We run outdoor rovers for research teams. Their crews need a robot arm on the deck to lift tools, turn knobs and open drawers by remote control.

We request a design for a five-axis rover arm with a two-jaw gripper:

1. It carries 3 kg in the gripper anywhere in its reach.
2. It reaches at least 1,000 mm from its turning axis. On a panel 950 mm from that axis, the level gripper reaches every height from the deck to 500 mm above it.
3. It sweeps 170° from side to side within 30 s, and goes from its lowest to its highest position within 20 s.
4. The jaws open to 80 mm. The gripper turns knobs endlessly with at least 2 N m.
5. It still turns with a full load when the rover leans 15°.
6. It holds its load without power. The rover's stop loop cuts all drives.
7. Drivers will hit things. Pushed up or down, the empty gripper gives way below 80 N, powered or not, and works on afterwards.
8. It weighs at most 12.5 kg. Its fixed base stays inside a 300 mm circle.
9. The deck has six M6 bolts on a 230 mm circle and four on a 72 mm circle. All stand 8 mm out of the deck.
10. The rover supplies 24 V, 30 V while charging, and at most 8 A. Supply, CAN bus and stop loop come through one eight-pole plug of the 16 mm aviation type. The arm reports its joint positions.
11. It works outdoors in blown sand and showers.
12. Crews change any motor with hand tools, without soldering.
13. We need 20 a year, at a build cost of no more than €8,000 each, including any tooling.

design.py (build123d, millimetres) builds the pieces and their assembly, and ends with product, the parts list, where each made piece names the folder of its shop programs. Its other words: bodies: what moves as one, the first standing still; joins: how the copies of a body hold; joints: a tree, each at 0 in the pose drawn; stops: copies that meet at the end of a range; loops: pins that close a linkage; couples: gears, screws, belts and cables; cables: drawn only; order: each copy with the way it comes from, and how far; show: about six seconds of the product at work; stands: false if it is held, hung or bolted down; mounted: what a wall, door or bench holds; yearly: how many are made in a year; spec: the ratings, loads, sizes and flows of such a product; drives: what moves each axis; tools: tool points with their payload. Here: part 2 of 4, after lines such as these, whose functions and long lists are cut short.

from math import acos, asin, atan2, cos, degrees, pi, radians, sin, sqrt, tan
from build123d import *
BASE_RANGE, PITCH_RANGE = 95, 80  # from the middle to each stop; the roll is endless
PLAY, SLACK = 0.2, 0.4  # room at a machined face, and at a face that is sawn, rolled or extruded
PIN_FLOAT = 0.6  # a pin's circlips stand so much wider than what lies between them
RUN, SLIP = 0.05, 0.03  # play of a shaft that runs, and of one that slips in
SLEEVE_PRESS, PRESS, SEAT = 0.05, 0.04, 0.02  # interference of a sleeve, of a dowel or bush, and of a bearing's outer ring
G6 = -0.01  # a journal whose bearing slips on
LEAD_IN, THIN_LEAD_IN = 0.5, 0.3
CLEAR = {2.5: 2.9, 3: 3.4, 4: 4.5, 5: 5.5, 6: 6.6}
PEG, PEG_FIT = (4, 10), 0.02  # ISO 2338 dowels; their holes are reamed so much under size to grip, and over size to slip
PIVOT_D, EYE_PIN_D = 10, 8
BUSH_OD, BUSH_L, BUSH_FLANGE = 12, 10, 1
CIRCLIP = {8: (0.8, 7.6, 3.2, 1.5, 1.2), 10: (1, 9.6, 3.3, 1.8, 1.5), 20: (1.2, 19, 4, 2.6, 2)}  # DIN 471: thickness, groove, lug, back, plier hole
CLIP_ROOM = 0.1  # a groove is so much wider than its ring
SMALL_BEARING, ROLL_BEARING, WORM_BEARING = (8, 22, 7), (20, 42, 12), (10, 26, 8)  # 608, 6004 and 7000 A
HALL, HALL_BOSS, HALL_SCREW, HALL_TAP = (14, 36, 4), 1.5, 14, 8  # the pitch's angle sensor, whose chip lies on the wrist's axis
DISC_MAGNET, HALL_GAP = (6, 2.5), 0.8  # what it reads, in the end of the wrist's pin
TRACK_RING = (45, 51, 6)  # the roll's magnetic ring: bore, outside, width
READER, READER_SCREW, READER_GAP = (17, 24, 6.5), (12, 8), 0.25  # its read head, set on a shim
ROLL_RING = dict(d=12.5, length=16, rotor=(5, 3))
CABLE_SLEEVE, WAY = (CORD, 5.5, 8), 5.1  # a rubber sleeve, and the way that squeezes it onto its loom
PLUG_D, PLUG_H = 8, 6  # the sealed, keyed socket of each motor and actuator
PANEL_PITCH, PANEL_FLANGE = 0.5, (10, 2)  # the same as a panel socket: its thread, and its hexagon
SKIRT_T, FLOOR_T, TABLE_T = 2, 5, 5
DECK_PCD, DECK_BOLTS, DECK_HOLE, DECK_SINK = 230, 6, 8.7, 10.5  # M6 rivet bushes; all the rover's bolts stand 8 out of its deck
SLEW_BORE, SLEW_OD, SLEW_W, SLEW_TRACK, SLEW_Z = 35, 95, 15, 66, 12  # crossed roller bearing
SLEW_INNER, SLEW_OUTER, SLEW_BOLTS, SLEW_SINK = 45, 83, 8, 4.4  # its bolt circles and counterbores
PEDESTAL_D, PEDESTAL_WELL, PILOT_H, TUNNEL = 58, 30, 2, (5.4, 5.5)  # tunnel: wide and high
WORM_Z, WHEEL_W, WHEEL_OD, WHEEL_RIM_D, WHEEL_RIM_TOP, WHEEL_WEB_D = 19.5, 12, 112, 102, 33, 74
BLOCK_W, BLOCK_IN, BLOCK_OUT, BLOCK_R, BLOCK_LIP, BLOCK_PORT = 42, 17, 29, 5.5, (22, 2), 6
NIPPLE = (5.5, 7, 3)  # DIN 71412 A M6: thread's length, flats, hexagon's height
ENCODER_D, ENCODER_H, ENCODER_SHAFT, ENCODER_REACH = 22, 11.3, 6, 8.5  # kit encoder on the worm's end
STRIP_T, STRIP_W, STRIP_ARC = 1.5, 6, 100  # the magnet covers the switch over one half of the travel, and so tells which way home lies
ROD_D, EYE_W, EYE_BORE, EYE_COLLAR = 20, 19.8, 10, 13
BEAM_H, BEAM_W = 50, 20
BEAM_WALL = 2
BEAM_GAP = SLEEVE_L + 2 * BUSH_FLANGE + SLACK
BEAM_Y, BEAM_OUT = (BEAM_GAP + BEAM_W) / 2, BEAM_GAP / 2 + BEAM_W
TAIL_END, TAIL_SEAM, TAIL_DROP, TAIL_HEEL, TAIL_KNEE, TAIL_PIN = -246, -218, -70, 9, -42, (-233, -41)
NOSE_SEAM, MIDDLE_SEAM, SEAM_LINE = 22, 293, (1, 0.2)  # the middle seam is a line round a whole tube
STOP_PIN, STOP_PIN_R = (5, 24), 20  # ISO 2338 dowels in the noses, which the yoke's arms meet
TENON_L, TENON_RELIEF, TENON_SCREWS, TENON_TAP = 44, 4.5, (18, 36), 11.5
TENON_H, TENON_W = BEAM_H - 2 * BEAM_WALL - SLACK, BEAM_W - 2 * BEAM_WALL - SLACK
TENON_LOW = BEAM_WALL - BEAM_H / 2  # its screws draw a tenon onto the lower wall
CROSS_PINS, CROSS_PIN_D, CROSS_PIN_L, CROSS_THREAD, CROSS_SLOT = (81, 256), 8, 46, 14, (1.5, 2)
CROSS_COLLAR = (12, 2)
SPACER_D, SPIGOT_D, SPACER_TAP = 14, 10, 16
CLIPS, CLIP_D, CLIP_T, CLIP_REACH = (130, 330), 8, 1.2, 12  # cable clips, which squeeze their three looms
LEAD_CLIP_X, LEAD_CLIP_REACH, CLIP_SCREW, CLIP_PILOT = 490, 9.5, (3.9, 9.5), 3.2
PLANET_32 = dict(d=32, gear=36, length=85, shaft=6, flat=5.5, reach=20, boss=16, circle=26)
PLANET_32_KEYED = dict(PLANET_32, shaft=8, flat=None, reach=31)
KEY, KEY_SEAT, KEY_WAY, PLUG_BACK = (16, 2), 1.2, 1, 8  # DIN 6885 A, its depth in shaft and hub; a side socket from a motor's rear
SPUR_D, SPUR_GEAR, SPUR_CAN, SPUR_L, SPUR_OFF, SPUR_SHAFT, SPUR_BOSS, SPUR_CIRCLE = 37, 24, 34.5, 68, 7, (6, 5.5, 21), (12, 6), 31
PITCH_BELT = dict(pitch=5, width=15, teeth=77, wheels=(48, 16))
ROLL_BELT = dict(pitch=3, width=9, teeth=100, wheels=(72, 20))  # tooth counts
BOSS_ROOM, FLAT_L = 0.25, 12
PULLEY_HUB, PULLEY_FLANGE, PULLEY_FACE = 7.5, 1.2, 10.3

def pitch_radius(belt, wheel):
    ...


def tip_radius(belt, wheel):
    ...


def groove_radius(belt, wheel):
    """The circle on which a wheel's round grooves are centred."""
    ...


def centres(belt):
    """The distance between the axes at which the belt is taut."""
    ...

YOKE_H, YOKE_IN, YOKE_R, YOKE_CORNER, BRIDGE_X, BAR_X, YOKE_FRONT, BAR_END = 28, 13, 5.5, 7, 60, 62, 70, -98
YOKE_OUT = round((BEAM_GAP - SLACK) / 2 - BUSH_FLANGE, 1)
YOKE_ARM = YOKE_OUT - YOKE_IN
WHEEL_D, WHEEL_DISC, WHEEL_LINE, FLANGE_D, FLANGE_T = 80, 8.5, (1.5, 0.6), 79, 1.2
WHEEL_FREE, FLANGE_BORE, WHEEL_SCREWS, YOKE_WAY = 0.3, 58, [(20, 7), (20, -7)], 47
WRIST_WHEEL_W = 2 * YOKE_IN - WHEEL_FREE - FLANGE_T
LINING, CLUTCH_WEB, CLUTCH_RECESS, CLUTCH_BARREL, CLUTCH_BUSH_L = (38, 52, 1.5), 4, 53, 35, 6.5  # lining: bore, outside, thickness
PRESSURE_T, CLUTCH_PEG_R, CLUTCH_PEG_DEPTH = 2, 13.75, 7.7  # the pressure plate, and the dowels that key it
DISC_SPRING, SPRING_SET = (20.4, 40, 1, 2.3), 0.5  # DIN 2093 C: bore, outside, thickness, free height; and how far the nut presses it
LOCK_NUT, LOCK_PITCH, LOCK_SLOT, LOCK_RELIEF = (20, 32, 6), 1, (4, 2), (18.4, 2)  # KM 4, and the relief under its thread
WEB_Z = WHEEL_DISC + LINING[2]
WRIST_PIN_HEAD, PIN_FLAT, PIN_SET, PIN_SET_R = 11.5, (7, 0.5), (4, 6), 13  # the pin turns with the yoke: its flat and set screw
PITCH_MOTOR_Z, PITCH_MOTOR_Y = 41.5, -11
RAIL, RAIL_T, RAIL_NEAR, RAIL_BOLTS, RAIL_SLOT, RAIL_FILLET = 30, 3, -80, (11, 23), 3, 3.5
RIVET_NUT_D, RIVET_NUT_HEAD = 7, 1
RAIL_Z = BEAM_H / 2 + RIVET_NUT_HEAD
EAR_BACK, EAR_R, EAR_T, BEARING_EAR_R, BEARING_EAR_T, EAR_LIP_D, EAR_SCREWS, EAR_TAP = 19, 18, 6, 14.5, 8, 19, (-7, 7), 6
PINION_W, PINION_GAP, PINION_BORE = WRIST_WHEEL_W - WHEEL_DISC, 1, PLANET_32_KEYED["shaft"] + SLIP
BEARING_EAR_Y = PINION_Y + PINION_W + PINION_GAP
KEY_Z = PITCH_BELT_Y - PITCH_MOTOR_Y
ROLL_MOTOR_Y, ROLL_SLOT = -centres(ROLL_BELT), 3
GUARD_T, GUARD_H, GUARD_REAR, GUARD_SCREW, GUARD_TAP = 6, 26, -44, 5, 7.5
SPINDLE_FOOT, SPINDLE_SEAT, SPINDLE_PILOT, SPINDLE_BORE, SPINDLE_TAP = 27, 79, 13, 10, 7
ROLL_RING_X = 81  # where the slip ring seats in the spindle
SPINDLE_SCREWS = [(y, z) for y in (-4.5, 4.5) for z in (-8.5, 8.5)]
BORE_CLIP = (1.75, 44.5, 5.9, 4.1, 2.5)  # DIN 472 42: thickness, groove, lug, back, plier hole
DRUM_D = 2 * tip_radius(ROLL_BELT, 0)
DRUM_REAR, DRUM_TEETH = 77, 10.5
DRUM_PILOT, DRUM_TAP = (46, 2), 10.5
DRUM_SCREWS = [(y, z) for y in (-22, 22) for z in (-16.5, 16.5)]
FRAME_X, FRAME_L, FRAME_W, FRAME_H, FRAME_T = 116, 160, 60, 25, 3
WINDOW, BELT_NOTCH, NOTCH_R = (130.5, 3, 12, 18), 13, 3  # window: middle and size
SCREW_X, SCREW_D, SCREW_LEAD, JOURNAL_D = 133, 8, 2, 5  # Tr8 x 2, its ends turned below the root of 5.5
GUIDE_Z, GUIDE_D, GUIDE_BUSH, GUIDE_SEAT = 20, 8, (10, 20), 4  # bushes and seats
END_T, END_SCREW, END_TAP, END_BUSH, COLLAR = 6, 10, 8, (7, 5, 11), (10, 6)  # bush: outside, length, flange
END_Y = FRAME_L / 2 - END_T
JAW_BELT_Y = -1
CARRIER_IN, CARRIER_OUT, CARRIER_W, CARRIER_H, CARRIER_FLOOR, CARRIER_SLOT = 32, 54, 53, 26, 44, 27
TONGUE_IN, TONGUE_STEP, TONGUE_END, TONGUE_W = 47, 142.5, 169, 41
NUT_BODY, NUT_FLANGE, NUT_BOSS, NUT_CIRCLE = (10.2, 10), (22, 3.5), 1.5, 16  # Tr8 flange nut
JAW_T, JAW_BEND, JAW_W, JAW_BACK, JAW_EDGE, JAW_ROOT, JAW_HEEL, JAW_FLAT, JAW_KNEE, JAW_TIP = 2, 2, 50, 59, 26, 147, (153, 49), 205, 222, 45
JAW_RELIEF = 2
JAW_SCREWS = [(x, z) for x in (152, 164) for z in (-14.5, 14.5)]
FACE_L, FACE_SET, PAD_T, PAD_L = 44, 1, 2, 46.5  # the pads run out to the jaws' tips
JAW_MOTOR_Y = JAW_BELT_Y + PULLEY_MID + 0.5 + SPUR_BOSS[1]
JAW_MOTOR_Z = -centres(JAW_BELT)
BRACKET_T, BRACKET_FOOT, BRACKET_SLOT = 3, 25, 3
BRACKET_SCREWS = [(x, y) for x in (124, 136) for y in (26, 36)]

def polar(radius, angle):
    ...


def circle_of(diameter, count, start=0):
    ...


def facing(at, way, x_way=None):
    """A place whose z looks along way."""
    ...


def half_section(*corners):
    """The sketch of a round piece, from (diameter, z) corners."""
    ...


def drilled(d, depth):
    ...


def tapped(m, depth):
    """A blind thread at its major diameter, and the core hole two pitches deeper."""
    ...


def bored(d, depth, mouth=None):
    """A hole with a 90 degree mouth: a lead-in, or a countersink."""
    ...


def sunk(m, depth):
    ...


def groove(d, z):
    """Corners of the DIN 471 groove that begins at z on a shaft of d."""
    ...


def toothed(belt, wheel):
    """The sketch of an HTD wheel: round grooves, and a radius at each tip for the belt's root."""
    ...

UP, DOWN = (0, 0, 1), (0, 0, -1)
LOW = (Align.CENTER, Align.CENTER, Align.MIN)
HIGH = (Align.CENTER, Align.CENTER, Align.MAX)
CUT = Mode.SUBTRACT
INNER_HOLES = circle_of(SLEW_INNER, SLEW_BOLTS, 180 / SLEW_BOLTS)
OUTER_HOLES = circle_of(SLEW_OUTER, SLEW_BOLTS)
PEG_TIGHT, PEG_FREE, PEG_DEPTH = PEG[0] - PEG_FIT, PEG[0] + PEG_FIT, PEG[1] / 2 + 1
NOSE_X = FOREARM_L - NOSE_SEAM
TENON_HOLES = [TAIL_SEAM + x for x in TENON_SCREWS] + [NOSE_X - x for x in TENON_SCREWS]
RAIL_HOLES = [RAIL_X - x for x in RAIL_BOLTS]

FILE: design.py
def beam(inner):
    """A flat tube along x with the elbow at the origin; inner is the side (+1 or -1 in y) that looks at the other beam."""
    with BuildPart() as tube:
        with BuildSketch(Plane.YZ.offset(TAIL_SEAM)):
            Rectangle(BEAM_W, BEAM_H)
            Rectangle(BEAM_W - 2 * BEAM_WALL, BEAM_H - 2 * BEAM_WALL, mode=CUT)
        extrude(amount=NOSE_X - TAIL_SEAM)
        with BuildSketch(Plane.YZ.offset(MIDDLE_SEAM)):
            Rectangle(BEAM_W, BEAM_H)
            Rectangle(BEAM_W - 2 * SEAM_LINE[1], BEAM_H - 2 * SEAM_LINE[1], mode=CUT)
        extrude(amount=SEAM_LINE[0] / 2, both=True, mode=CUT)
        with Locations(facing((0, -BEAM_W / 2, 0), (0, -1, 0))):
            add(bored(PIVOT_D, BEAM_W, PIVOT_D + 2 * THIN_LEAD_IN), mode=CUT)
        with Locations(*[facing((x, inner * BEAM_W / 2, 0), (0, inner, 0)) for x in CROSS_PINS]):
            Hole(CLEAR[6] / 2)
            add(bored(SPIGOT_D, BEAM_WALL, SPIGOT_D + 2 * THIN_LEAD_IN), mode=CUT)
        with Locations(*[facing((x, 0, -BEAM_H / 2), DOWN) for x in TENON_HOLES]):
            add(drilled(CLEAR[5], BEAM_WALL), mode=CUT)
        with Locations(*[(x, 0, BEAM_H / 2) for x in RAIL_HOLES]):
            add(drilled(RIVET_NUT_D, BEAM_WALL), mode=CUT)
    return tube.part


def make_near_beam():
    with BuildPart() as near:
        add(beam(1))
        with Locations(*[facing((x, BEAM_W / 2, 0), (0, 1, 0)) for x in CLIPS]):
            add(drilled(CLIP_PILOT, BEAM_WALL), mode=CUT)
    return near.part


LEAD_CLIP_HOLE = (LEAD_CLIP_X, BEAM_W / 2, -LEAD_CLIP_REACH)


def make_far_beam():
    with BuildPart() as far:
        add(beam(-1))
        with Locations(facing(LEAD_CLIP_HOLE, (0, 1, 0))):
            add(drilled(CLIP_PILOT, BEAM_WALL), mode=CUT)
    return far.part


def tenon(seam, way):
    """The tongue that goes into a beam, with a relief at each shoulder for the cutter."""
    with BuildPart() as tongue:
        with BuildSketch() as outline:
            with Locations((seam + way * TENON_L / 2, TENON_LOW + TENON_H / 2)):
                Rectangle(TENON_L, TENON_H)
            chamfer(outline.vertices().group_by(Axis.X)[-(way > 0)], 1)
            with Locations(*[(seam + way * TENON_RELIEF, y) for y in (TENON_LOW, TENON_LOW + TENON_H)]):
                Circle(TENON_RELIEF, mode=CUT)
        extrude(amount=TENON_W / 2, both=True)
        with Locations(*[facing((seam + way * x, TENON_LOW, 0), (0, -1, 0)) for x in TENON_SCREWS]):
            add(tapped(5, TENON_TAP), mode=CUT)
    return tongue.part


def make_tail_block():
    with BuildPart() as tail:
        with BuildSketch() as outline:
            Polygon((TAIL_END, TAIL_DROP), (TAIL_END + TAIL_HEEL, TAIL_DROP), (TAIL_SEAM, TAIL_KNEE),
                    (TAIL_SEAM, BEAM_H / 2), (TAIL_END, BEAM_H / 2), align=None)
            fillet(outline.vertices().group_by(Axis.X)[0], 1.5)
        extrude(amount=BEAM_W / 2, both=True)
        with Locations(*[facing((*TAIL_PIN, s * BEAM_W / 2), (0, 0, s)) for s in (-1, 1)]):
            add(bored(EYE_PIN_D, BEAM_W), mode=CUT)
        add(tenon(TAIL_SEAM, 1))
    return tail.part


STOP_PIN_ANGLE = PITCH_RANGE + degrees(asin((YOKE_H + STOP_PIN[0]) / 2 / STOP_PIN_R))
STOP_PIN_HOLES = [polar(STOP_PIN_R, s * STOP_PIN_ANGLE) for s in (-1, 1)]
HALL_HOLES = [(0, s * HALL_SCREW) for s in (-1, 1)]


def make_nose():
    """The wrist's pin turns in its bushes. The far one carries the angle sensor."""
    with BuildPart() as nose:
        with BuildSketch():
            Rectangle(NOSE_SEAM, BEAM_H, align=(Align.MAX, Align.CENTER))
            Circle(BEAM_H / 2)
            with Locations((-NOSE_SEAM, 0)):
                Rectangle(BEAM_H, BEAM_H, align=(Align.MAX, Align.CENTER), mode=CUT)
        extrude(amount=BEAM_W / 2, both=True)
        with Locations(*[facing((0, 0, s * BEAM_W / 2), (0, 0, s)) for s in (-1, 1)]):
            add(bored(BUSH_OD, BEAM_W), mode=CUT)
        with Locations(*[facing((x, y, -BEAM_W / 2), DOWN) for x, y in HALL_HOLES]):
            add(tapped(3, HALL_TAP), mode=CUT)
        with Locations(*[(x, y, BEAM_W / 2) for x, y in STOP_PIN_HOLES]):
            add(bored(STOP_PIN[0] - PEG_FIT, BEAM_W, STOP_PIN[0] + LEAD_IN), mode=CUT)
        add(tenon(-NOSE_SEAM, -1))
    return nose.part


SPACER_END = BEAM_OUT - BEAM_WALL


def make_beam_spacer():
    """Its shoulders set the gap; its spigots reach the outer walls, so that the screws can't crush the tubes."""
    d, c = SPIGOT_D - RUN, LEAD_IN
    side = [(SPACER_D, BEAM_GAP / 2), (d, BEAM_GAP / 2), (d, SPACER_END - c), (d - 2 * c, SPACER_END), (0, SPACER_END)]
    with BuildPart() as spacer:
        revolve(half_section(*[(across, -z) for across, z in side[::-1]], *side), Axis.Z)
        with Locations(*[facing((0, 0, s * SPACER_END), (0, 0, s)) for s in (-1, 1)]):
            add(tapped(6, SPACER_TAP), mode=CUT)
    return spacer.part


CROSS_RELIEF = (4.6, 2)


def make_cross_pin():
    (neck, relief), (collar, high), c = CROSS_RELIEF, CROSS_COLLAR, LEAD_IN
    with BuildPart() as piece:
        revolve(half_section((0, -CROSS_THREAD), (neck, -CROSS_THREAD), (6, (6 - neck) / 2 - CROSS_THREAD),
                             (6, -relief), (neck, -relief), (neck, 0), (collar, 0), (collar, high), (CROSS_PIN_D, high),
                             (CROSS_PIN_D, CROSS_PIN_L - c), (CROSS_PIN_D - 2 * c, CROSS_PIN_L), (0, CROSS_PIN_L)), Axis.Z)
        with Locations((0, 0, CROSS_PIN_L)):
            Box(2 * CROSS_PIN_D, *CROSS_SLOT, align=HIGH, mode=CUT)  # driver slot
    return piece.part


EAR_YS = (PITCH_MOTOR_Y + EAR_T / 2, BEARING_EAR_Y + BEARING_EAR_T / 2)
RAIL_AXIS = PITCH_MOTOR_Z - RAIL_Z


def make_motor_rail():
    """An angle across the beams: its upright's front is x = 0, and slots in its foot set the belt's tension."""
    with BuildPart() as rail:
        with Locations((0, RAIL_NEAR)):
            Box(RAIL_T, BEAM_OUT - RAIL_NEAR, RAIL, align=(Align.MAX, Align.MIN, Align.MIN))
        with BuildSketch():
            Rectangle(RAIL, 2 * BEAM_OUT, align=(Align.MAX, Align.CENTER))
            with Locations(*[(-x, s * BEAM_Y) for x in RAIL_BOLTS for s in (-1, 1)]):
                SlotCenterToCenter(RAIL_SLOT, CLEAR[5], mode=CUT)
        extrude(amount=RAIL_T)
        fillet(rail.edges().filter_by(Axis.Z).sort_by_distance((-RAIL_T, -BEAM_OUT, RAIL_T / 2))[0], RAIL_FILLET)
        with Locations(*[facing((0, y, RAIL_AXIS + z), (1, 0, 0)) for y in EAR_YS for z in EAR_SCREWS]):
            add(drilled(CLEAR[3], RAIL_T), mode=CUT)
    return rail.part


def motor_holes(motor):
    return circle_of(motor["circle"], 4, 45)


def ear(radius, thick):
    with BuildPart() as plate:
        with BuildSketch():
            Circle(radius)
            Rectangle(EAR_BACK, 2 * radius, align=(Align.MAX, Align.CENTER))
        extrude(amount=thick)
    return plate.part


def make_motor_ear():
    with BuildPart() as plate:
        add(ear(EAR_R, EAR_T))
        with Locations((0, PLANET_32["d"] / 2)):
            Box(3 * EAR_R, EAR_R, EAR_T, align=(Align.CENTER, Align.MIN, Align.MIN), mode=CUT)  # passes over the near beam
        Hole((PLANET_32["boss"] + BOSS_ROOM) / 2)
        with Locations(*[(x, y, EAR_T) for x, y in motor_holes(PLANET_32)]):
            add(sunk(3, EAR_T), mode=CUT)
        with Locations(*[facing((-EAR_BACK, y, EAR_T / 2), (-1, 0, 0)) for y in EAR_SCREWS]):
            add(tapped(3, EAR_TAP), mode=CUT)
    return plate.part


def make_bearing_ear():
    _, outside, width = SMALL_BEARING
    with BuildPart() as plate:
        add(ear(BEARING_EAR_R, BEARING_EAR_T))
        Hole(EAR_LIP_D / 2)
        with Locations(facing((0, 0, 0), DOWN)):
            add(bored(outside - SEAT, width), mode=CUT)
        with Locations(*[facing((-EAR_BACK, y, BEARING_EAR_T / 2), (-1, 0, 0)) for y in EAR_SCREWS]):
            add(tapped(3, EAR_TAP), mode=CUT)
    return plate.part


def belt_grooves(belt, wheel):
    return circle_of(2 * groove_radius(belt, wheel), belt["wheels"][wheel])


def make_pinion():
    """HTD 5M, 16 teeth; keyed to the motor's shaft, and set on it with retaining compound."""
    with BuildPart() as pinion:
        extrude(toothed(PITCH_BELT, 1), amount=PINION_W)
        with Locations(facing((0, 0, 0), DOWN)):
            add(bored(PINION_BORE, PINION_W), mode=CUT)
        Box(PLANET_32_KEYED["shaft"] / 2 + KEY_WAY, KEY[1], PINION_W, align=(Align.MIN, Align.CENTER, Align.MIN), mode=CUT)
    return pinion.part


# ================================================================ wrist
BARREL_END, HUB_END = WHEEL_DISC + CLUTCH_BUSH_L, 2 * YOKE_IN - PLAY
CLUTCH_PEGS = [(s * CLUTCH_PEG_R, 0) for s in (-1, 1)]
WHEEL_NEAR, WHEEL_FAR = WHEEL_DISC + WHEEL_FREE, WRIST_WHEEL_W + FLANGE_T


def clutch_hub_blank():
    (line, deep), (neck, relief), m, barrel = WHEEL_LINE, LOCK_RELIEF, LOCK_NUT[0], CLUTCH_BARREL - RUN
    a, b, c = (WHEEL_DISC - line) / 2, (WHEEL_DISC + line) / 2, LEAD_IN
    with BuildPart() as blank:
        revolve(half_section((PIVOT_D, c), (PIVOT_D + 2 * c, 0), (WHEEL_D - 2 * c, 0), (WHEEL_D, c), (WHEEL_D, a),
                             (WHEEL_D - 2 * deep, a), (WHEEL_D - 2 * deep, b), (WHEEL_D, b), (WHEEL_D, WHEEL_DISC),
                             (barrel, WHEEL_DISC), (barrel, BARREL_END - c), (barrel - 2 * c, BARREL_END), (neck, BARREL_END),
                             (neck, BARREL_END + relief), (m, BARREL_END + relief), (m, HUB_END - c), (m - 2 * c, HUB_END),
                             (PIVOT_D + 2 * c, HUB_END), (PIVOT_D, HUB_END - c)), Axis.Z)
    return blank.part


def make_clutch_hub():
    """The plain disc beside the belt, screwed to the yoke's near arm. Its barrel and threaded neck carry the slip clutch."""
    with BuildPart() as hub:
        add(clutch_hub_blank())
        with Locations(*WHEEL_SCREWS):
            Hole(4 / 2)
        with Locations(*[(x, y, BARREL_END) for x, y in CLUTCH_PEGS]):
            add(drilled(PEG_TIGHT, CLUTCH_PEG_DEPTH), mode=CUT)
        with Locations(facing((0, WHEEL_D / 2, WHEEL_DISC / 2), (0, 1, 0))):
            add(drilled(CLEAR[PIN_SET[0]], WHEEL_D / 2 - PIN_SET_R), mode=CUT)
            add(drilled(PIN_SET[0], WHEEL_D / 2), mode=CUT)  # for the pin's set screw, from below
    return hub.part


def make_clutch_bush():
    """Centres both linings, and the wheel runs on it while it slips."""
    outside, c = LINING[0] - RUN, THIN_LEAD_IN
    with BuildPart() as bush:
        revolve(half_section((CLUTCH_BARREL, 0), (outside, 0), (outside, CLUTCH_BUSH_L - c), (outside - 2 * c, CLUTCH_BUSH_L),
                             (CLUTCH_BARREL, CLUTCH_BUSH_L)), Axis.Z)
    return bush.part


def wrist_wheel_blank():
    tips, spigot, web = 2 * tip_radius(PITCH_BELT, 0), FLANGE_BORE - PLAY, WEB_Z + CLUTCH_WEB
    with BuildPart() as blank:
        revolve(half_section((LINING[0], WEB_Z), (CLUTCH_RECESS, WEB_Z), (CLUTCH_RECESS, WHEEL_NEAR), (tips, WHEEL_NEAR), (tips, WRIST_WHEEL_W),
                             (spigot, WRIST_WHEEL_W), (spigot, WHEEL_FAR), (CLUTCH_RECESS, WHEEL_FAR), (CLUTCH_RECESS, web), (LINING[0], web)), Axis.Z)
    return blank.part


def make_wrist_wheel():
    """48 HTD 5M teeth round the web that the linings grip; z is the hub's."""
    with BuildPart() as wheel:
        add(wrist_wheel_blank())
        with BuildSketch(Plane.XY.offset(WHEEL_NEAR)):
            Circle(WHEEL_D)
            add(toothed(PITCH_BELT, 0), mode=CUT)
        extrude(amount=WRIST_WHEEL_W - WHEEL_NEAR, mode=CUT)
    return wheel.part


def make_wheel_flange():
    with BuildPart() as flange:
        with BuildSketch():
            Circle(FLANGE_D / 2)
            Circle(FLANGE_BORE / 2, mode=CUT)
        extrude(amount=FLANGE_T)
    return flange.part


def make_pressure_plate():
    """Slides on the hub's two dowels, and so can't turn the nut."""
    with BuildPart() as plate:
        with BuildSketch():
            Circle(LINING[1] / 2)
            Circle((LOCK_NUT[0] + SLACK) / 2, mode=CUT)
            SlotCenterToCenter(2 * CLUTCH_PEG_R + SLACK, PEG[0] + PLAY, mode=CUT)
        extrude(amount=PRESSURE_T)
    return plate.part


WRIST_CLIP_Y, WRIST_HEAD_Y = -BEAM_OUT - BUSH_FLANGE - PIN_FLOAT / 2, BEAM_GAP / 2 - BUSH_FLANGE + BUSH_L + PIN_FLOAT / 2
WRIST_PIN_END, PIN_FLAT_Y = BEAM_OUT - HALL_BOSS - HALL_GAP, WHEEL_DISC / 2 - YOKE_IN


def wrist_pin_blank():
    d, c, slot, tip = PIVOT_D - SLIP, LEAD_IN, CIRCLIP[PIVOT_D][0] + CLIP_ROOM, WRIST_CLIP_Y - 2.5
    with BuildPart() as blank:
        revolve(half_section((0, tip), (d - 2 * c, tip), (d, tip + c), *groove(d, WRIST_CLIP_Y - slot), (d, WRIST_HEAD_Y),
                             (WRIST_PIN_HEAD, WRIST_HEAD_Y), (WRIST_PIN_HEAD, WRIST_PIN_END), (0, WRIST_PIN_END)), Axis.Z)
        with Locations((0, 0, WRIST_PIN_END)):
            add(drilled(DISC_MAGNET[0] + PLAY / 2, DISC_MAGNET[1]), mode=CUT)
    return blank.part


def make_wrist_pin():
    """Of a steel that isn't magnetic. It turns with the yoke, and its head holds the magnet under the angle sensor."""
    long, deep = PIN_FLAT
    with BuildPart() as piece:
        add(wrist_pin_blank())
        with Locations((0, PIVOT_D / 2 - deep, PIN_FLAT_Y)):
            Box(PIVOT_D, PIVOT_D, long, align=(Align.CENTER, Align.MIN, Align.CENTER), mode=CUT)
    return piece.part


READER_Y = -TRACK_RING[1] / 2 - READER_GAP
READER_HOLES = [(READER_Y - READER_SCREW[0], s * READER_SCREW[1]) for s in (-1, 1)]
GUARD_HOLES = [((BAR_X + YOKE_FRONT) / 2, s * GUARD_SCREW) for s in (-1, 1)]


def make_yoke():
    """A fork about the wrist's axis (y), and the bar that carries the roll motor."""
    with BuildPart() as yoke:
        with BuildSketch() as plan:
            Polygon((-YOKE_H / 2, YOKE_OUT), (-YOKE_H / 2, YOKE_IN), (BRIDGE_X, YOKE_IN), (BRIDGE_X, -YOKE_IN),
                    (-YOKE_H / 2, -YOKE_IN), (-YOKE_H / 2, -YOKE_OUT), (BAR_X, -YOKE_OUT),
                    (BAR_X, BAR_END), (YOKE_FRONT, BAR_END), (YOKE_FRONT, YOKE_OUT), align=None)
            fillet([v for v in plan.vertices() if v.X == BRIDGE_X or (v.X, v.Y) == (BAR_X, -YOKE_OUT)], YOKE_R)
        extrude(amount=YOKE_H / 2, both=True)
        chamfer(yoke.edges().filter_by(Axis.Y).group_by(Axis.X)[0], YOKE_CORNER)
        with Locations(*[facing((0, s * YOKE_OUT, 0), (0, s, 0)) for s in (-1, 1)]):
            add(bored(PIVOT_D, YOKE_ARM), mode=CUT)
        with Locations(*[facing((x, -YOKE_OUT, z), (0, -1, 0)) for x, z in WHEEL_SCREWS]):
            add(sunk(4, YOKE_ARM), mode=CUT)
        with BuildSketch(Plane.YZ.offset(YOKE_FRONT)):
            Circle(WAY / 2)
            with Locations(*SPINDLE_SCREWS):
                Circle(CLEAR[3] / 2)
            with Locations(*READER_HOLES):
                Circle(3 / 2)
            with Locations((ROLL_MOTOR_Y, 0)):
                SlotCenterToCenter(ROLL_SLOT, PLANET_32["boss"] + PLAY)
                with Locations(*motor_holes(PLANET_32)):
                    SlotCenterToCenter(ROLL_SLOT, CLEAR[3])
        extrude(amount=BRIDGE_X - YOKE_FRONT - 1, mode=CUT)
        with Locations(facing((YOKE_FRONT, 0, 0), (1, 0, 0))):
            add(bored(SPINDLE_PILOT, PILOT_H + LEAD_IN), mode=CUT)
        with Locations(facing((YOKE_WAY, -YOKE_OUT, 0), (0, -1, 0))):
            add(drilled(PLUG_D, YOKE_ARM), mode=CUT)  # tapped for the gripper's socket
        with Locations(*[facing((x, BAR_END, z), (0, -1, 0)) for x, z in GUARD_HOLES]):
            add(tapped(4, GUARD_TAP), mode=CUT)
    return yoke.part


def make_guard():
    with BuildPart() as guard:
        with BuildSketch():
            with Locations(((GUARD_REAR + YOKE_FRONT + 2) / 2, 0)):
                RectangleRounded(YOKE_FRONT + 2 - GUARD_REAR, GUARD_H, 1)
        extrude(amount=GUARD_T)
        with Locations(*[(x, y, GUARD_T) for x, y in GUARD_HOLES]):
            add(sunk(4, GUARD_T), mode=CUT)
    return guard.part


ROLL_CLIP_X = SPINDLE_SEAT + ROLL_BEARING[2]
SECOND_SEAT = ROLL_CLIP_X + BORE_CLIP[0]
SPINDLE_CLIP_X = SECOND_SEAT + ROLL_BEARING[2]


def make_spindle():
    """Hollow, for the gripper's slip ring; z is the distance from the wrist's axis. The bearings' inner rings stand still, and slip on."""
    d, c, pilot = ROLL_BEARING[0] + G6, LEAD_IN, SPINDLE_PILOT - RUN
    start, end, seat = YOKE_FRONT - PILOT_H, SPINDLE_CLIP_X + 3, ROLL_RING["d"] + RUN
    with BuildPart() as spindle:
        revolve(half_section((SPINDLE_BORE, start), (pilot - 2 * c, start), (pilot, start + c), (pilot, YOKE_FRONT),
                             (SPINDLE_FOOT, YOKE_FRONT), (SPINDLE_FOOT, SPINDLE_SEAT), (d, SPINDLE_SEAT),
                             *groove(d, SPINDLE_CLIP_X), (d, end - c), (d - 2 * c, end), (seat + 2 * c, end), (seat, end - c),
                             (seat, ROLL_RING_X), (SPINDLE_BORE, ROLL_RING_X)), Axis.Z)
        with Locations(*[facing((x, y, YOKE_FRONT), DOWN) for x, y in SPINDLE_SCREWS]):
            add(tapped(3, SPINDLE_TAP), mode=CUT)
    return spindle.part


TRACK_X = DRUM_REAR - TRACK_RING[2]


def drum_blank():
    bore, c, pilot, front = ROLL_BEARING[1] - SEAT, LEAD_IN, DRUM_PILOT[0] - RUN, FRAME_X + DRUM_PILOT[1]
    slot, spigot, t = ROLL_CLIP_X + BORE_CLIP[0] + CLIP_ROOM, TRACK_RING[0] - RUN, THIN_LEAD_IN
    with BuildPart() as blank:
        revolve(half_section((spigot - 2 * t, TRACK_X), (spigot, TRACK_X + t), (spigot, DRUM_REAR), (DRUM_D, DRUM_REAR), (DRUM_D, FRAME_X),
                             (pilot, FRAME_X), (pilot, front - c), (pilot - 2 * c, front), (bore + 2 * c, front), (bore, front - c),
                             (bore, slot), (BORE_CLIP[1], slot), (BORE_CLIP[1], ROLL_CLIP_X), (bore, ROLL_CLIP_X),
                             (bore, TRACK_X + t), (bore + 2 * t, TRACK_X)), Axis.Z)
    return blank.part


def make_drum():
    """Turns on the spindle, with 72 HTD 3M teeth and the magnetic ring's spigot at its rear; z is the distance from the wrist's axis."""
    with BuildPart() as drum:
        add(drum_blank())
        with BuildSketch(Plane.XY.offset(DRUM_REAR)):
            Circle(DRUM_D)
            add(toothed(ROLL_BELT, 0), mode=CUT)
        extrude(amount=DRUM_TEETH, mode=CUT)
        with Locations(*[(x, y, FRAME_X) for x, y in DRUM_SCREWS]):
            add(tapped(4, DRUM_TAP), mode=CUT)
        with Locations((0, 0, FRAME_X - WAY)):
            Box(WAY, DRUM_D, DRUM_D, align=(Align.CENTER, Align.MAX, Align.MIN), mode=CUT)  # cable way
    return drum.part


# ================================================================ gripper: x along the roll axis, the jaws close along y
WEB_X = FRAME_X + FRAME_T
END_HOLES = [(s * (END_Y + END_T / 2), t * END_SCREW) for s in (-1, 1) for t in (-1, 1)]


def make_gripper_frame():
    with BuildPart() as frame:
        with BuildSketch(Plane.XZ):
            with Locations((FRAME_X, 0)):
                Rectangle(FRAME_H, FRAME_W, align=(Align.MIN, Align.CENTER))
            with Locations((WEB_X, 0)):
                Rectangle(FRAME_H, FRAME_W - 2 * FRAME_T, align=(Align.MIN, Align.CENTER), mode=CUT)
        extrude(amount=FRAME_L / 2, both=True)
        with BuildSketch(Plane.YZ.offset(FRAME_X)):
            with Locations(*END_HOLES):
                Circle(CLEAR[3] / 2)
        extrude(amount=FRAME_T, mode=CUT)
        with Locations(facing((FRAME_X, 0, 0), (-1, 0, 0))):
            add(bored(DRUM_PILOT[0], FRAME_T), mode=CUT)
        with Locations(*[facing((WEB_X, y, z), (1, 0, 0)) for y, z in DRUM_SCREWS]):
            add(sunk(4, FRAME_T), mode=CUT)
        with BuildSketch(Plane.XY.offset(FRAME_W / 2)):
            with Locations(WINDOW[:2]):
                RectangleRounded(*WINDOW[2:], NOTCH_R)  # reaches the pulley's set screws
        extrude(amount=-FRAME_T, mode=CUT)
        with BuildSketch(Plane.XY.offset(-FRAME_W / 2)):
            with Locations((WEB_X, JAW_BELT_Y)):
                RectangleRounded(2 * FRAME_H, BELT_NOTCH, NOTCH_R, align=(Align.MIN, Align.CENTER))
            with Locations(*BRACKET_SCREWS):
                Circle(3 / 2)
        extrude(amount=FRAME_T, mode=CUT)
    return frame.part


END_W = FRAME_W - 2 * FRAME_T - SLACK - PLAY


def make_end_block():
    """The screw's axis is z; z = END_T looks at the carriers."""
    with BuildPart() as block:
        with Locations((WEB_X - SCREW_X, 0)):
            Box(FRAME_H - FRAME_T, END_W, END_T, align=(Align.MIN, Align.CENTER, Align.MIN))
        with Locations(facing((0, 0, 0), DOWN)):
            add(bored(END_BUSH[0], END_T), mode=CUT)
        with Locations((0, GUIDE_Z, END_T), (0, -GUIDE_Z, END_T)):
            add(bored(GUIDE_D + SLIP, GUIDE_SEAT), mode=CUT)
        with Locations(*[facing((WEB_X - SCREW_X, s * END_SCREW, END_T / 2), (-1, 0, 0)) for s in (-1, 1)]):
            add(tapped(3, END_TAP), mode=CUT)
    return block.part


NUT_HOLES = circle_of(NUT_CIRCLE, 4, 45)
JAW_INSIDE = JAW_BACK - JAW_T


def make_carrier():
    """The screw's axis is z, measured from the gripper's middle as posed. It holds a nut and two guide bushes, and the jaw on its tongue."""
    with BuildPart() as carrier:
        with Locations((0, 0, CARRIER_IN)):
            Box(CARRIER_H, CARRIER_W, CARRIER_OUT - CARRIER_IN, align=LOW)
            Box(CARRIER_H, CARRIER_SLOT, CARRIER_FLOOR - CARRIER_IN, align=LOW, mode=CUT)
        with Locations((TONGUE_STEP - SCREW_X, 0, TONGUE_IN)):
            Box(TONGUE_END - TONGUE_STEP, TONGUE_W, JAW_INSIDE - TONGUE_IN, align=(Align.MIN, Align.CENTER, Align.MIN))
        fillet([e for e in carrier.edges().filter_by(Axis.Z) if abs(e.center().X - CARRIER_H / 2) + abs(abs(e.center().Y) - TONGUE_W / 2) < 0.01], 4.5)
        with Locations((0, 0, CARRIER_OUT)):
            add(drilled(NUT_BODY[0] + 0.1, CARRIER_OUT), mode=CUT)
            with Locations(*NUT_HOLES):
                add(drilled(3, CARRIER_OUT), mode=CUT)
        with Locations(*[facing((0, s * GUIDE_Z, CARRIER_IN), DOWN) for s in (-1, 1)]):
            add(bored(GUIDE_BUSH[0], CARRIER_OUT, GUIDE_BUSH[0] + LEAD_IN), mode=CUT)
        with Locations(*[(x - SCREW_X, y, JAW_INSIDE) for x, y in JAW_SCREWS]):
            add(drilled(4, JAW_INSIDE), mode=CUT)
    return carrier.part


JAW_OUTER = JAW_BEND + JAW_T
JAW_WEB_END = JAW_KNEE - JAW_OUTER * tan(radians(JAW_TIP / 2))
JAW_TIP_L = (JAW_INSIDE - JAW_EDGE - FACE_SET - JAW_BEND * (1 - cos(radians(JAW_TIP)))) / sin(radians(JAW_TIP))
JAW_CORNER = JAW_WEB_END - JAW_RELIEF
JAW_CHEEK = [(JAW_ROOT, JAW_BACK - JAW_OUTER), (JAW_ROOT, JAW_HEEL[1]), JAW_HEEL, (JAW_FLAT, JAW_EDGE),
             (JAW_CORNER + 4 + (JAW_BACK - JAW_OUTER - 1 - JAW_EDGE) / tan(radians(JAW_TIP)) + 1, JAW_EDGE), (JAW_CORNER + 4 + 1, JAW_BACK - JAW_OUTER - 1),
             (JAW_CORNER, JAW_BACK - JAW_OUTER - 1), (JAW_CORNER, JAW_BACK - JAW_OUTER)]

def make_jaw():
    """One sheet: a back, two cheeks folded from it, and a tip bent over their slanted ends."""
    neck = JAW_W - 2 * JAW_OUTER
    knee = Pos(JAW_WEB_END, JAW_BACK - JAW_OUTER)
    with BuildPart() as jaw:
        with BuildSketch(Plane.YZ.offset(JAW_ROOT)):
            with Locations((JAW_BACK - JAW_W / 2, 0)):
                RectangleRounded(JAW_W, JAW_W, JAW_OUTER)
                RectangleRounded(JAW_W - 2 * JAW_T, JAW_W - 2 * JAW_T, JAW_BEND, mode=CUT)
            with Locations((JAW_BACK - JAW_OUTER, 0)):
                Rectangle(2 * JAW_W, 2 * JAW_W, align=(Align.MAX, Align.CENTER), mode=CUT)
        extrude(amount=JAW_CORNER - JAW_ROOT)
        with BuildSketch(Plane.XY.offset(-JAW_W / 2), Plane.XY.offset(JAW_W / 2 - JAW_T)):
            Polygon(*JAW_CHEEK, align=None)
        extrude(amount=JAW_T)
        with BuildSketch():
            with Locations(knee):
                Circle(JAW_OUTER)
                Circle(JAW_BEND, mode=CUT)
                Polygon((0, 0), polar(3 * JAW_OUTER, 90 - JAW_TIP), (0, 3 * JAW_OUTER), align=None, mode=Mode.INTERSECT)
            with Locations((JAW_CORNER, JAW_INSIDE)):
                Rectangle(JAW_RELIEF, JAW_T, align=Align.MIN)
        extrude(amount=neck / 2, both=True)
        with Locations(knee * Rot(0, 0, -JAW_TIP) * Pos(0, JAW_BEND)):
            Box(JAW_TIP_L, JAW_T, neck, align=(Align.MIN, Align.MIN, Align.CENTER))
            with Locations((2 * JAW_RELIEF, 0)):
                Box(JAW_TIP_L - 2 * JAW_RELIEF, JAW_T, JAW_W, align=(Align.MIN, Align.MIN, Align.CENTER))
        with Locations(*[facing((x, JAW_BACK, z), (0, 1, 0)) for x, z in JAW_SCREWS]):
            add(drilled(CLEAR[4], JAW_T), mode=CUT)
    return jaw.part


FACE_W = JAW_W - 2 * JAW_T


def make_jaw_face():
    with BuildPart() as face:
        with BuildSketch():
            RectangleRounded(FACE_L, FACE_W, 1)
        extrude(amount=JAW_T)
    return face.part


def make_pad():
    with BuildPart() as pad:
        with BuildSketch():
            RectangleRounded(PAD_L, FACE_W - 6, 3)
        extrude(amount=PAD_T)
    return pad.part


SPUR_HOLES = [(x, y - SPUR_OFF) for x, y in circle_of(SPUR_CIRCLE, 6, 30)]
BRACKET_HOLES = [(x, y) for x, y in SPUR_HOLES if abs(x) > 1]
BRACKET_Y, BRACKET_ROUND = -JAW_MOTOR_Z - FRAME_W / 2, -SPUR_OFF - BRACKET_SLOT / 2


def make_motor_bracket():
    """In the gripper motor's own axes: its face seats on z = 0, and the foot, at +y, lies on the frame. Slots set the belt's tension."""
    with BuildPart() as bracket:
        with BuildSketch():
            with Locations((0, BRACKET_ROUND)):
                Circle(SPUR_D / 2)
                Rectangle(SPUR_D, BRACKET_Y - BRACKET_ROUND, align=(Align.CENTER, Align.MIN))
            SlotCenterToCenter(BRACKET_SLOT, SPUR_BOSS[0] + SLACK, rotation=90, mode=CUT)
            with Locations(*BRACKET_HOLES):
                SlotCenterToCenter(BRACKET_SLOT, CLEAR[3], rotation=90, mode=CUT)
        extrude(amount=BRACKET_T)
        with Locations((0, BRACKET_Y)):
            Box(SPUR_D, BRACKET_T, BRACKET_FOOT - BRACKET_T, align=(Align.CENTER, Align.MAX, Align.MAX))
        with Locations(*[facing((x - SCREW_X, BRACKET_Y - BRACKET_T, JAW_MOTOR_Y - y), (0, -1, 0)) for x, y in BRACKET_SCREWS]):
            add(sunk(3, BRACKET_T), mode=CUT)
    return bracket.part


# ================================================================ bought parts
HEADS = {"ISO4762": {3: (5.5, 3, 2.5), 4: (7, 4, 3)},  # across, high, key
         "ISO7380": {2.5: (4.7, 1.4, 1.5), 3: (5.7, 1.65, 2), 4: (7.6, 2.2, 2.5), 5: (9.5, 2.75, 3), 6: (10.5, 3.3, 4)},
         "ISO10642": {3: (6.72, 1.86, 2), 4: (8.96, 2.48, 2.5), 5: (11.2, 3.1, 3)}, "ISO4026": {3: (3, 0, 1.5), 4: (4, 0, 2)}}


def make_screw(standard, m, length):
    across, high, key = HEADS[standard][m]
    head = {"ISO4762": [(m, 0), (across, 0), (across, high), (0, high)], "ISO10642": [(m, -high), (across, 0), (0, 0)], "ISO4026": [(m, 0), (0, 0)],
            "ISO7380": [(m, 0), (across, 0), (across, 0.2 * high), (0.8 * across, 0.7 * high), (0.45 * across, high), (0, high)]}[standard]
    with BuildPart() as screw:
        revolve(half_section((0, -length), (0.8 * m, -length), (m, 0.1 * m - length), *head), Axis.Z)
        with BuildSketch(Plane.XY.offset(head[-1][1])):
            RegularPolygon(key / 2, 6, major_radius=False)
        extrude(amount=-0.4 * m, mode=CUT)
    return screw.part


def make_tapping_screw(d, length):
    with BuildPart() as screw:
        revolve(half_section((0, -length), (0.2 * d, -length), (d, 0.8 * d - length), (d, 0), (1.9 * d, 0), (1.9 * d, 0.48 * d),
                             (1.25 * d, 0.83 * d), (0, 0.83 * d)), Axis.Z)
    return screw.part


def make_nut(m, flats, high):
    with BuildPart() as nut:
        with BuildSketch():
            RegularPolygon(flats / 2, 6, major_radius=False)
        extrude(amount=high)
        Hole(m / 2)
    return nut.part


def make_lock_nut():
    m, outside, high = LOCK_NUT
    wide, deep = LOCK_SLOT
    with BuildPart() as nut:
        with BuildSketch():
            Circle(outside / 2)
            Circle(m / 2, mode=CUT)
            with PolarLocations(outside / 2, 4):
                Rectangle(2 * deep, wide, mode=CUT)
        extrude(amount=high)
    return nut.part


def make_disc_spring():
    """As the nut presses it; its rim stands on z = 0."""
    bore, outside, thick, free = DISC_SPRING
    with BuildPart() as spring:
        revolve(half_section((outside, 0), (outside, thick), (bore, free - SPRING_SET), (bore, free - SPRING_SET - thick)), Axis.Z)
    return spring.part


def make_grease_nipple():
    long, flats, high = NIPPLE
    head = [(6, 0), (4.9, 1.4), (4.9, 2.8), (6.5, 3.8), (6.5, 4.9), (3.2, 7.5), (0, 7.5)]
    with BuildPart() as nipple:
        Cylinder(BLOCK_PORT / 2, long, align=HIGH)
        chamfer(nipple.edges().group_by(Axis.Z)[0], 0.6)
        with BuildSketch():
            RegularPolygon(flats / 2, 6, major_radius=False, rotation=30)
        extrude(amount=high)
        revolve(half_section((0, high), *[(d, high + z) for d, z in head]), Axis.Z)
        with Locations((0, 0, high + head[-1][1])):
            Cylinder(1, 1, mode=CUT)
            with Locations((0, 0, -0.9)):
                Sphere(0.9)  # the ball that closes it
        with Locations((0, 0, high)):
            add(drilled(2.5, long + high), mode=CUT)
    return nipple.part


def make_ring(bore, outside, length):
    """A washer, spacer, lining, plain bush, standoff or bearing ring."""
    with BuildPart() as ring:
        Cylinder(outside / 2, length, align=LOW)
        Hole(bore / 2)
    return ring.part


def make_rod(d, length):
    with BuildPart() as rod:
        Cylinder(d / 2, length, align=LOW)
        chamfer(rod.edges().filter_by(GeomType.CIRCLE), min(LEAD_IN, length / 10))
    return rod.part


def make_dowel(d, length):
    with BuildPart() as dowel:
        Cylinder(d / 2, length, align=LOW)
        chamfer(dowel.edges().filter_by(GeomType.CIRCLE), d / 10)
    return dowel.part


def make_bearing(bore, outside, width, inner=0.32):
    """inner: the share of the section that is drawn with the inner ring."""
    track = bore + inner * (outside - bore)
    return make_ring(bore, track, width), make_ring(track + 0.2, outside, width)


def make_key():
    """Along z, with its floor at x = 0."""
    with BuildPart() as key:
        with BuildSketch(Plane.YZ):
            SlotOverall(*KEY, rotation=90)
        extrude(amount=KEY[1])
    return key.part


def make_magnet():
    """The strip as it sticks to the worm wheel's rim, from +x on."""
    with BuildPart() as strip:
        with BuildSketch(Plane.XZ):
            with Locations((WHEEL_RIM_D / 2, 0)):
                Rectangle(STRIP_T, STRIP_W, align=(Align.MIN, Align.CENTER))
        revolve(axis=Axis.Z, revolution_arc=STRIP_ARC)
    return strip.part


def make_slip_ring(d, length, rotor, flange=None):
    """Case and rotor. The rotor comes out of the case at z = 0, toward -z."""
    across, reach = rotor
    with BuildPart() as case:
        add(make_rod(d, length))
        if flange:
            with BuildSketch():
                Circle(flange[0] / 2)
                with Locations(*circle_of(flange[2], 3)):
                    Circle(CLEAR[4] / 2, mode=CUT)
            extrude(amount=flange[1])
        Cylinder((across + 0.1) / 2, length / 2 + 0.1, align=LOW, mode=CUT)
    with BuildPart() as shaft:
        with Locations((0, 0, -reach)):
            Cylinder(across / 2, reach + length / 2, align=LOW)
    return case.part, shaft.part


def keyed_socket():
    """It stands on z = 0, and its plug comes from +z."""
    with BuildPart() as socket:
        with Locations((0, 0, PLUG_H)):
            Cylinder(PLUG_D / 2, PLUG_H + 1, align=HIGH)
            add(drilled(PLUG_D - 2, PLUG_H - 1), mode=CUT)
        with Locations((PLUG_D / 2 - 1, 0)):
            Box(1, 1.5, PLUG_H, align=LOW)  # key
    return socket.part


def make_panel_socket():
    """Screwed in up to its hexagon, at z = 0. Its contacts are crimped on, pushed in from behind, and can be drawn again."""
    flats, high = PANEL_FLANGE
    with BuildPart() as socket:
        Cylinder(PLUG_D / 2, YOKE_ARM, align=HIGH)
        with BuildSketch():
            RegularPolygon(flats / 2, 6, major_radius=False)
        extrude(amount=high)
        with Locations((0, 0, high)):
            add(keyed_socket())
    return socket.part


def make_rivet_bush():
    """M6, as set: its spigot is flared into the countersink under the floor plate."""
    low, flare = -FLOOR_T, (DECK_SINK - DECK_HOLE) / 2
    with BuildPart() as nut:
        revolve(half_section((6, 4), (6, -2), (7, -2), (7, low + flare), (7 + 2 * flare, low), (DECK_SINK, low), (DECK_HOLE, low + flare),
                             (DECK_HOLE, 0), (11, 0), (11, 4)), Axis.Z)
    return nut.part


def make_rivet_nut():
    """M5, as set in a beam's wall."""
    d, wall = RIVET_NUT_D, -BEAM_WALL
    with BuildPart() as nut:
        revolve(half_section((5, -9), (d, -9), (d, wall - 1.4), (9.4, wall - 1.4), (9.4, wall), (d, wall), (d, 0), (10, 0),
                             (10, RIVET_NUT_HEAD), (5.6, RIVET_NUT_HEAD), (5.6, -3.5), (5, -3.5)), Axis.Z)
    return nut.part


def make_flanged_bush(bore, outside, length, flange):
    low = BUSH_FLANGE - length
    with BuildPart() as bush:
        revolve(half_section((bore, low), (outside - 0.9, low), (outside, low + 0.8), (outside, 0),
                             (flange, 0), (flange, BUSH_FLANGE), (bore, BUSH_FLANGE)), Axis.Z)
    return bush.part


def make_grommet(hole, panel, bore, outside, flange):
    """The panel lies under z = 0."""
    with BuildPart() as grommet:
        with Locations((0, 0, flange / 2), (0, 0, -panel - flange / 2)):
            Cylinder(outside / 2, flange)
        fillet(grommet.edges().filter_by(GeomType.CIRCLE), 0.4 * flange)
        Cylinder(hole / 2, panel, align=HIGH)
        Hole(bore / 2)
        fillet(grommet.edges().filter_by(GeomType.CIRCLE).filter_by(lambda edge: abs(edge.radius - bore / 2) < 0.01), 0.2 * flange)
    return grommet.part


def make_encoder():
    """Case and hub; the case sticks to z = 0."""
    hub = 10
    with BuildPart() as case:
        add(make_rod(ENCODER_D, ENCODER_H))
        Cylinder((hub + 0.1) / 2, ENCODER_REACH + 1, align=LOW, mode=CUT)
    return case.part, make_ring(ENCODER_SHAFT, hub, ENCODER_REACH - 1)


def make_angle_sensor():
    """It seats on z = 0, and the boss that holds its chip centres it in the nose's bore. Its lead leaves at -x."""
    with BuildPart() as sensor:
        with BuildSketch():
            RectangleRounded(*HALL[:2], 3)
            with Locations(*HALL_HOLES):
                Circle(CLEAR[3] / 2, mode=CUT)
        extrude(amount=HALL[2])
        Cylinder((BUSH_OD - RUN) / 2, HALL_BOSS, align=HIGH)
    return sensor.part


def make_read_head():
    """The ring's axis is z, and its foot is z = 0. Its lead leaves at -y."""
    with BuildPart() as head:
        with BuildSketch():
            with Locations((READER_Y, 0)):
                RectangleRounded(*READER[:2], 1, align=(Align.MAX, Align.CENTER))
            with Locations(*READER_HOLES):
                Circle(CLEAR[3] / 2, mode=CUT)
        extrude(amount=READER[2])
    return head.part


def make_circlip(size):
    """As sprung onto its groove's floor."""
    thick, floor, lug, back, hole = CIRCLIP[size]
    with BuildPart() as ring:
        with BuildSketch() as flat:
            with Locations((0, 0.2 * back)):
                Circle(floor / 2 + 0.8 * back)
            with Locations((0, -0.3 * floor)):
                Rectangle(5.6 * hole, floor, align=(Align.CENTER, Align.MAX))
            Circle(floor / 2 + lug, mode=Mode.INTERSECT)
            Circle(floor / 2, mode=CUT)
            Rectangle(1.6 * hole, floor, align=(Align.CENTER, Align.MAX), mode=CUT)
            fillet(flat.vertices(), 0.15 * back)
            with Locations(*[(s * 1.8 * hole, -sqrt((floor / 2 + lug - hole) ** 2 - (1.8 * hole) ** 2)) for s in (-1, 1)]):
                Circle(hole / 2, mode=CUT)
        extrude(amount=thick)
    return ring.part


def make_bore_circlip():
    thick, floor, lug, back, hole = BORE_CLIP
    with BuildPart() as ring:
        with BuildSketch():
            Circle(floor / 2)
            with Locations((0, -0.2 * back)):
                Circle(floor / 2 - 0.8 * back, mode=CUT)
            with Locations((0, -floor / 2)):
                Rectangle(8 * hole, 2 * lug)
                Rectangle(4 * hole, 3 * lug, mode=CUT)
            Circle(floor / 2, mode=Mode.INTERSECT)
            with Locations(*[(s * 3 * hole, lug - hole * 0.8 - floor / 2) for s in (-1, 1)]):
                Circle(hole / 2, mode=CUT)
        extrude(amount=thick)
    return ring.part


def make_slewing_rings():
    p, h, mid = SLEW_TRACK, 4.2, SLEW_W / 2
    with BuildPart() as inner:
        revolve(half_section((SLEW_BORE, 0), (p - 0.5, 0), (p - 0.5, mid - h), (p, mid - h), (p + 2 * h, mid), (p, mid + h),
                             (p - 0.5, mid + h), (p - 0.5, SLEW_W), (SLEW_BORE, SLEW_W)), Axis.Z)
        chamfer(inner.edges().filter_by(GeomType.CIRCLE).group_by(SortBy.RADIUS)[0], 0.75)
        with Locations(*INNER_HOLES):
            Hole(4 / 2)
    with BuildPart() as outer:
        revolve(half_section((p + 0.5, 0), (SLEW_OD, 0), (SLEW_OD, SLEW_W), (p + 0.5, SLEW_W),
                             (p + 0.5, mid + h), (p + 0.5 + 2 * h, mid), (p + 0.5, mid - h)), Axis.Z)
        chamfer(outer.edges().filter_by(GeomType.CIRCLE).group_by(SortBy.RADIUS)[-1], 0.75)
        with Locations(*[facing((x, y, 0), DOWN) for x, y in OUTER_HOLES]):
            CounterBoreHole(CLEAR[4] / 2, 4, SLEW_SINK)
    return inner.part, outer.part


def make_actuator(closed, stroke, mouth, case, width, tube, offset, motor):
    """Housing and rod, drawn in. The rear pin is the origin, the rod points to +z, and the motor lies at +x."""
    low, high = case
    with BuildPart() as housing:
        with BuildSketch(Plane.XY.offset(low)):
            with Locations((offset / 2, 0)):
                RectangleRounded(offset + width, width, width / 3)
        extrude(amount=high - low)
        fillet(housing.edges().group_by(Axis.Z)[0], 2)
        with BuildSketch(Plane.XY.offset((low + high) / 2)):
            with Locations((offset / 2, 0)):
                RectangleRounded(offset + width + 2, width + 2, width / 3)
                RectangleRounded(offset + width - 1, width - 1, width / 3, mode=CUT)
        extrude(amount=0.6, mode=CUT)  # joint of the gear case
        with BuildSketch(Plane.XY.offset(high)) as section:
            Rectangle(tube, tube)
            chamfer(section.vertices(), tube / 4.5)
        extrude(amount=mouth - high)
        with Locations((offset, 0, high)):
            Cylinder(motor[0] / 2 - 0.5, motor[1] - high, align=LOW)
        fillet(housing.edges().filter_by(GeomType.CIRCLE).filter_by_position(Axis.Z, motor[1] - 0.1, motor[1] + 0.1), 1.5)
        with BuildSketch(Plane.XZ):
            Circle(ROD_D / 2)
            Rectangle(ROD_D, low, align=(Align.CENTER, Align.MIN))
            Circle(EYE_BORE / 2, mode=CUT)
        extrude(amount=EYE_W / 2, both=True)
        with Locations(facing((offset, 0, low), DOWN)):
            add(keyed_socket())
        with Locations((0, 0, mouth)):
            add(drilled(ROD_D + 0.2, stroke + 21), mode=CUT)
    with BuildPart() as rod:
        with Locations((0, 0, mouth - stroke - 20)):
            Cylinder(ROD_D / 2, closed + ROD_D / 2 - mouth + stroke + 20, align=LOW)
        chamfer(rod.edges().group_by(Axis.Z)[-1], 3)
        with Locations(*[(0, s * (EYE_W + ROD_D) / 2, closed) for s in (-1, 1)]):
            Box(ROD_D, ROD_D, ROD_D, mode=CUT)
        with Locations(facing((0, 0, closed), (0, 1, 0))):
            Hole(EYE_BORE / 2)
    return housing.part, rod.part


def make_shaft(d, flat, reach):
    """A motor's shaft, with its flat or its key's seat toward +x."""
    with BuildPart() as shaft:
        with Locations((0, 0, -6)):
            Cylinder(d / 2, reach + 6, align=LOW)
        chamfer(shaft.edges().group_by(Axis.Z)[-1], 0.4)
        if flat:
            with Locations((flat, 0, reach - FLAT_L)):
                Box(d, d, reach, align=LOW, mode=CUT)
        else:
            with Locations((d / 2 - KEY_SEAT, 0, KEY_Z)):
                add(make_key(), mode=CUT)
    return shaft.part


MOTOR_TAP = 5


def make_planetary_motor(d, gear, length, shaft, flat, reach, boss, circle, cover=None, rear=False):
    """Case and shaft. The gearbox's face is z = 0; a brake lies under the rear cap. The socket looks to the rear, or to -x."""
    with BuildPart() as case:
        Cylinder(d / 2, length, align=HIGH)
        chamfer(case.edges().filter_by(GeomType.CIRCLE), 0.6)
        with BuildSketch(Plane.XY.offset(-gear)):
            Circle(d / 2)
            Circle(d / 2 - 0.3, mode=CUT)
        extrude(amount=0.4, mode=CUT)
        Cylinder(boss / 2, 2, align=LOW)
        with Locations(*circle_of(circle, 4, 45)):
            add(drilled(3, MOTOR_TAP), mode=CUT)
        with Locations((0, 0, 2)):
            add(drilled(shaft + 0.1, 8.2), mode=CUT)
        if cover:
            with Locations(Rot(0, 0, cover) * Pos(d / 2 - 1, 0, 2 - length)):
                Box(4, 13, 20, align=LOW)  # terminal cover
        with Locations(facing((0, 0, -length), DOWN) if rear else facing((-d / 2, 0, PLUG_BACK - length), (-1, 0, 0))):
            add(keyed_socket())
    return case.part, make_shaft(shaft, flat, reach)


def make_spur_motor():
    """Case and shaft. The shaft is z, and the gearbox's middle lies at -y."""
    with BuildPart() as case:
        with Locations((0, -SPUR_OFF)):
            Cylinder(SPUR_D / 2, SPUR_GEAR, align=HIGH)
            Cylinder(SPUR_CAN / 2, SPUR_L, align=HIGH)
        fillet(case.edges().group_by(Axis.Z)[0], 1.5)
        with Locations(facing((-SPUR_CAN / 2, -SPUR_OFF, PLUG_BACK - SPUR_L), (-1, 0, 0))):
            add(keyed_socket())
        Cylinder(SPUR_BOSS[0] / 2, SPUR_BOSS[1], align=LOW)
        with Locations(*SPUR_HOLES):
            add(drilled(3, 4), mode=CUT)
        Cylinder((SPUR_SHAFT[0] + 0.1) / 2, 12.4, mode=CUT)
    return case.part, make_shaft(*SPUR_SHAFT)


def make_pulley(teeth, bore, hub, flange, m):
    """HTD 3M for a 9 mm belt. The hub's end is z = 0, and its set screw lies along +x."""
    belt = dict(pitch=3, wheels=(teeth,))
    with BuildPart() as pulley:
        with BuildSketch(Plane.XY.offset(PULLEY_HUB + PULLEY_FLANGE)):
            add(toothed(belt, 0))
        extrude(amount=PULLEY_FACE)
        with Locations((0, 0, PULLEY_HUB), (0, 0, PULLEY_HUB + PULLEY_FLANGE + PULLEY_FACE)):
            Cylinder(flange / 2, PULLEY_FLANGE, align=LOW)
        Cylinder(hub / 2, PULLEY_HUB, align=LOW)
        Hole(bore / 2)
        with Locations(facing((hub / 2, 0, PULLEY_HUB / 2), (1, 0, 0))):
            add(drilled(m, hub / 2), mode=CUT)
    return pulley.part


def belt_run(belt):
    """The slope of a belt's straight runs and their length."""
    slope = asin((pitch_radius(belt, 0) - pitch_radius(belt, 1)) / centres(belt))
    return slope, centres(belt) * cos(slope)


def first_tooth(belt, angle):
    """How far along the upper run a tooth lies when wheel 0 has a groove at angle."""
    return pitch_radius(belt, 0) * (pi / 2 - belt_run(belt)[0] - radians(angle)) % belt["pitch"]


def small_wheel(belt, angle):
    """The place of wheel 1, turned so that it takes the belt's teeth."""
    slope, run = belt_run(belt)
    return Pos(centres(belt), 0) * Rot(0, 0, degrees(pi / 2 - slope - (first_tooth(belt, angle) - run) / pitch_radius(belt, 1)) % (360 / belt["wheels"][1]))
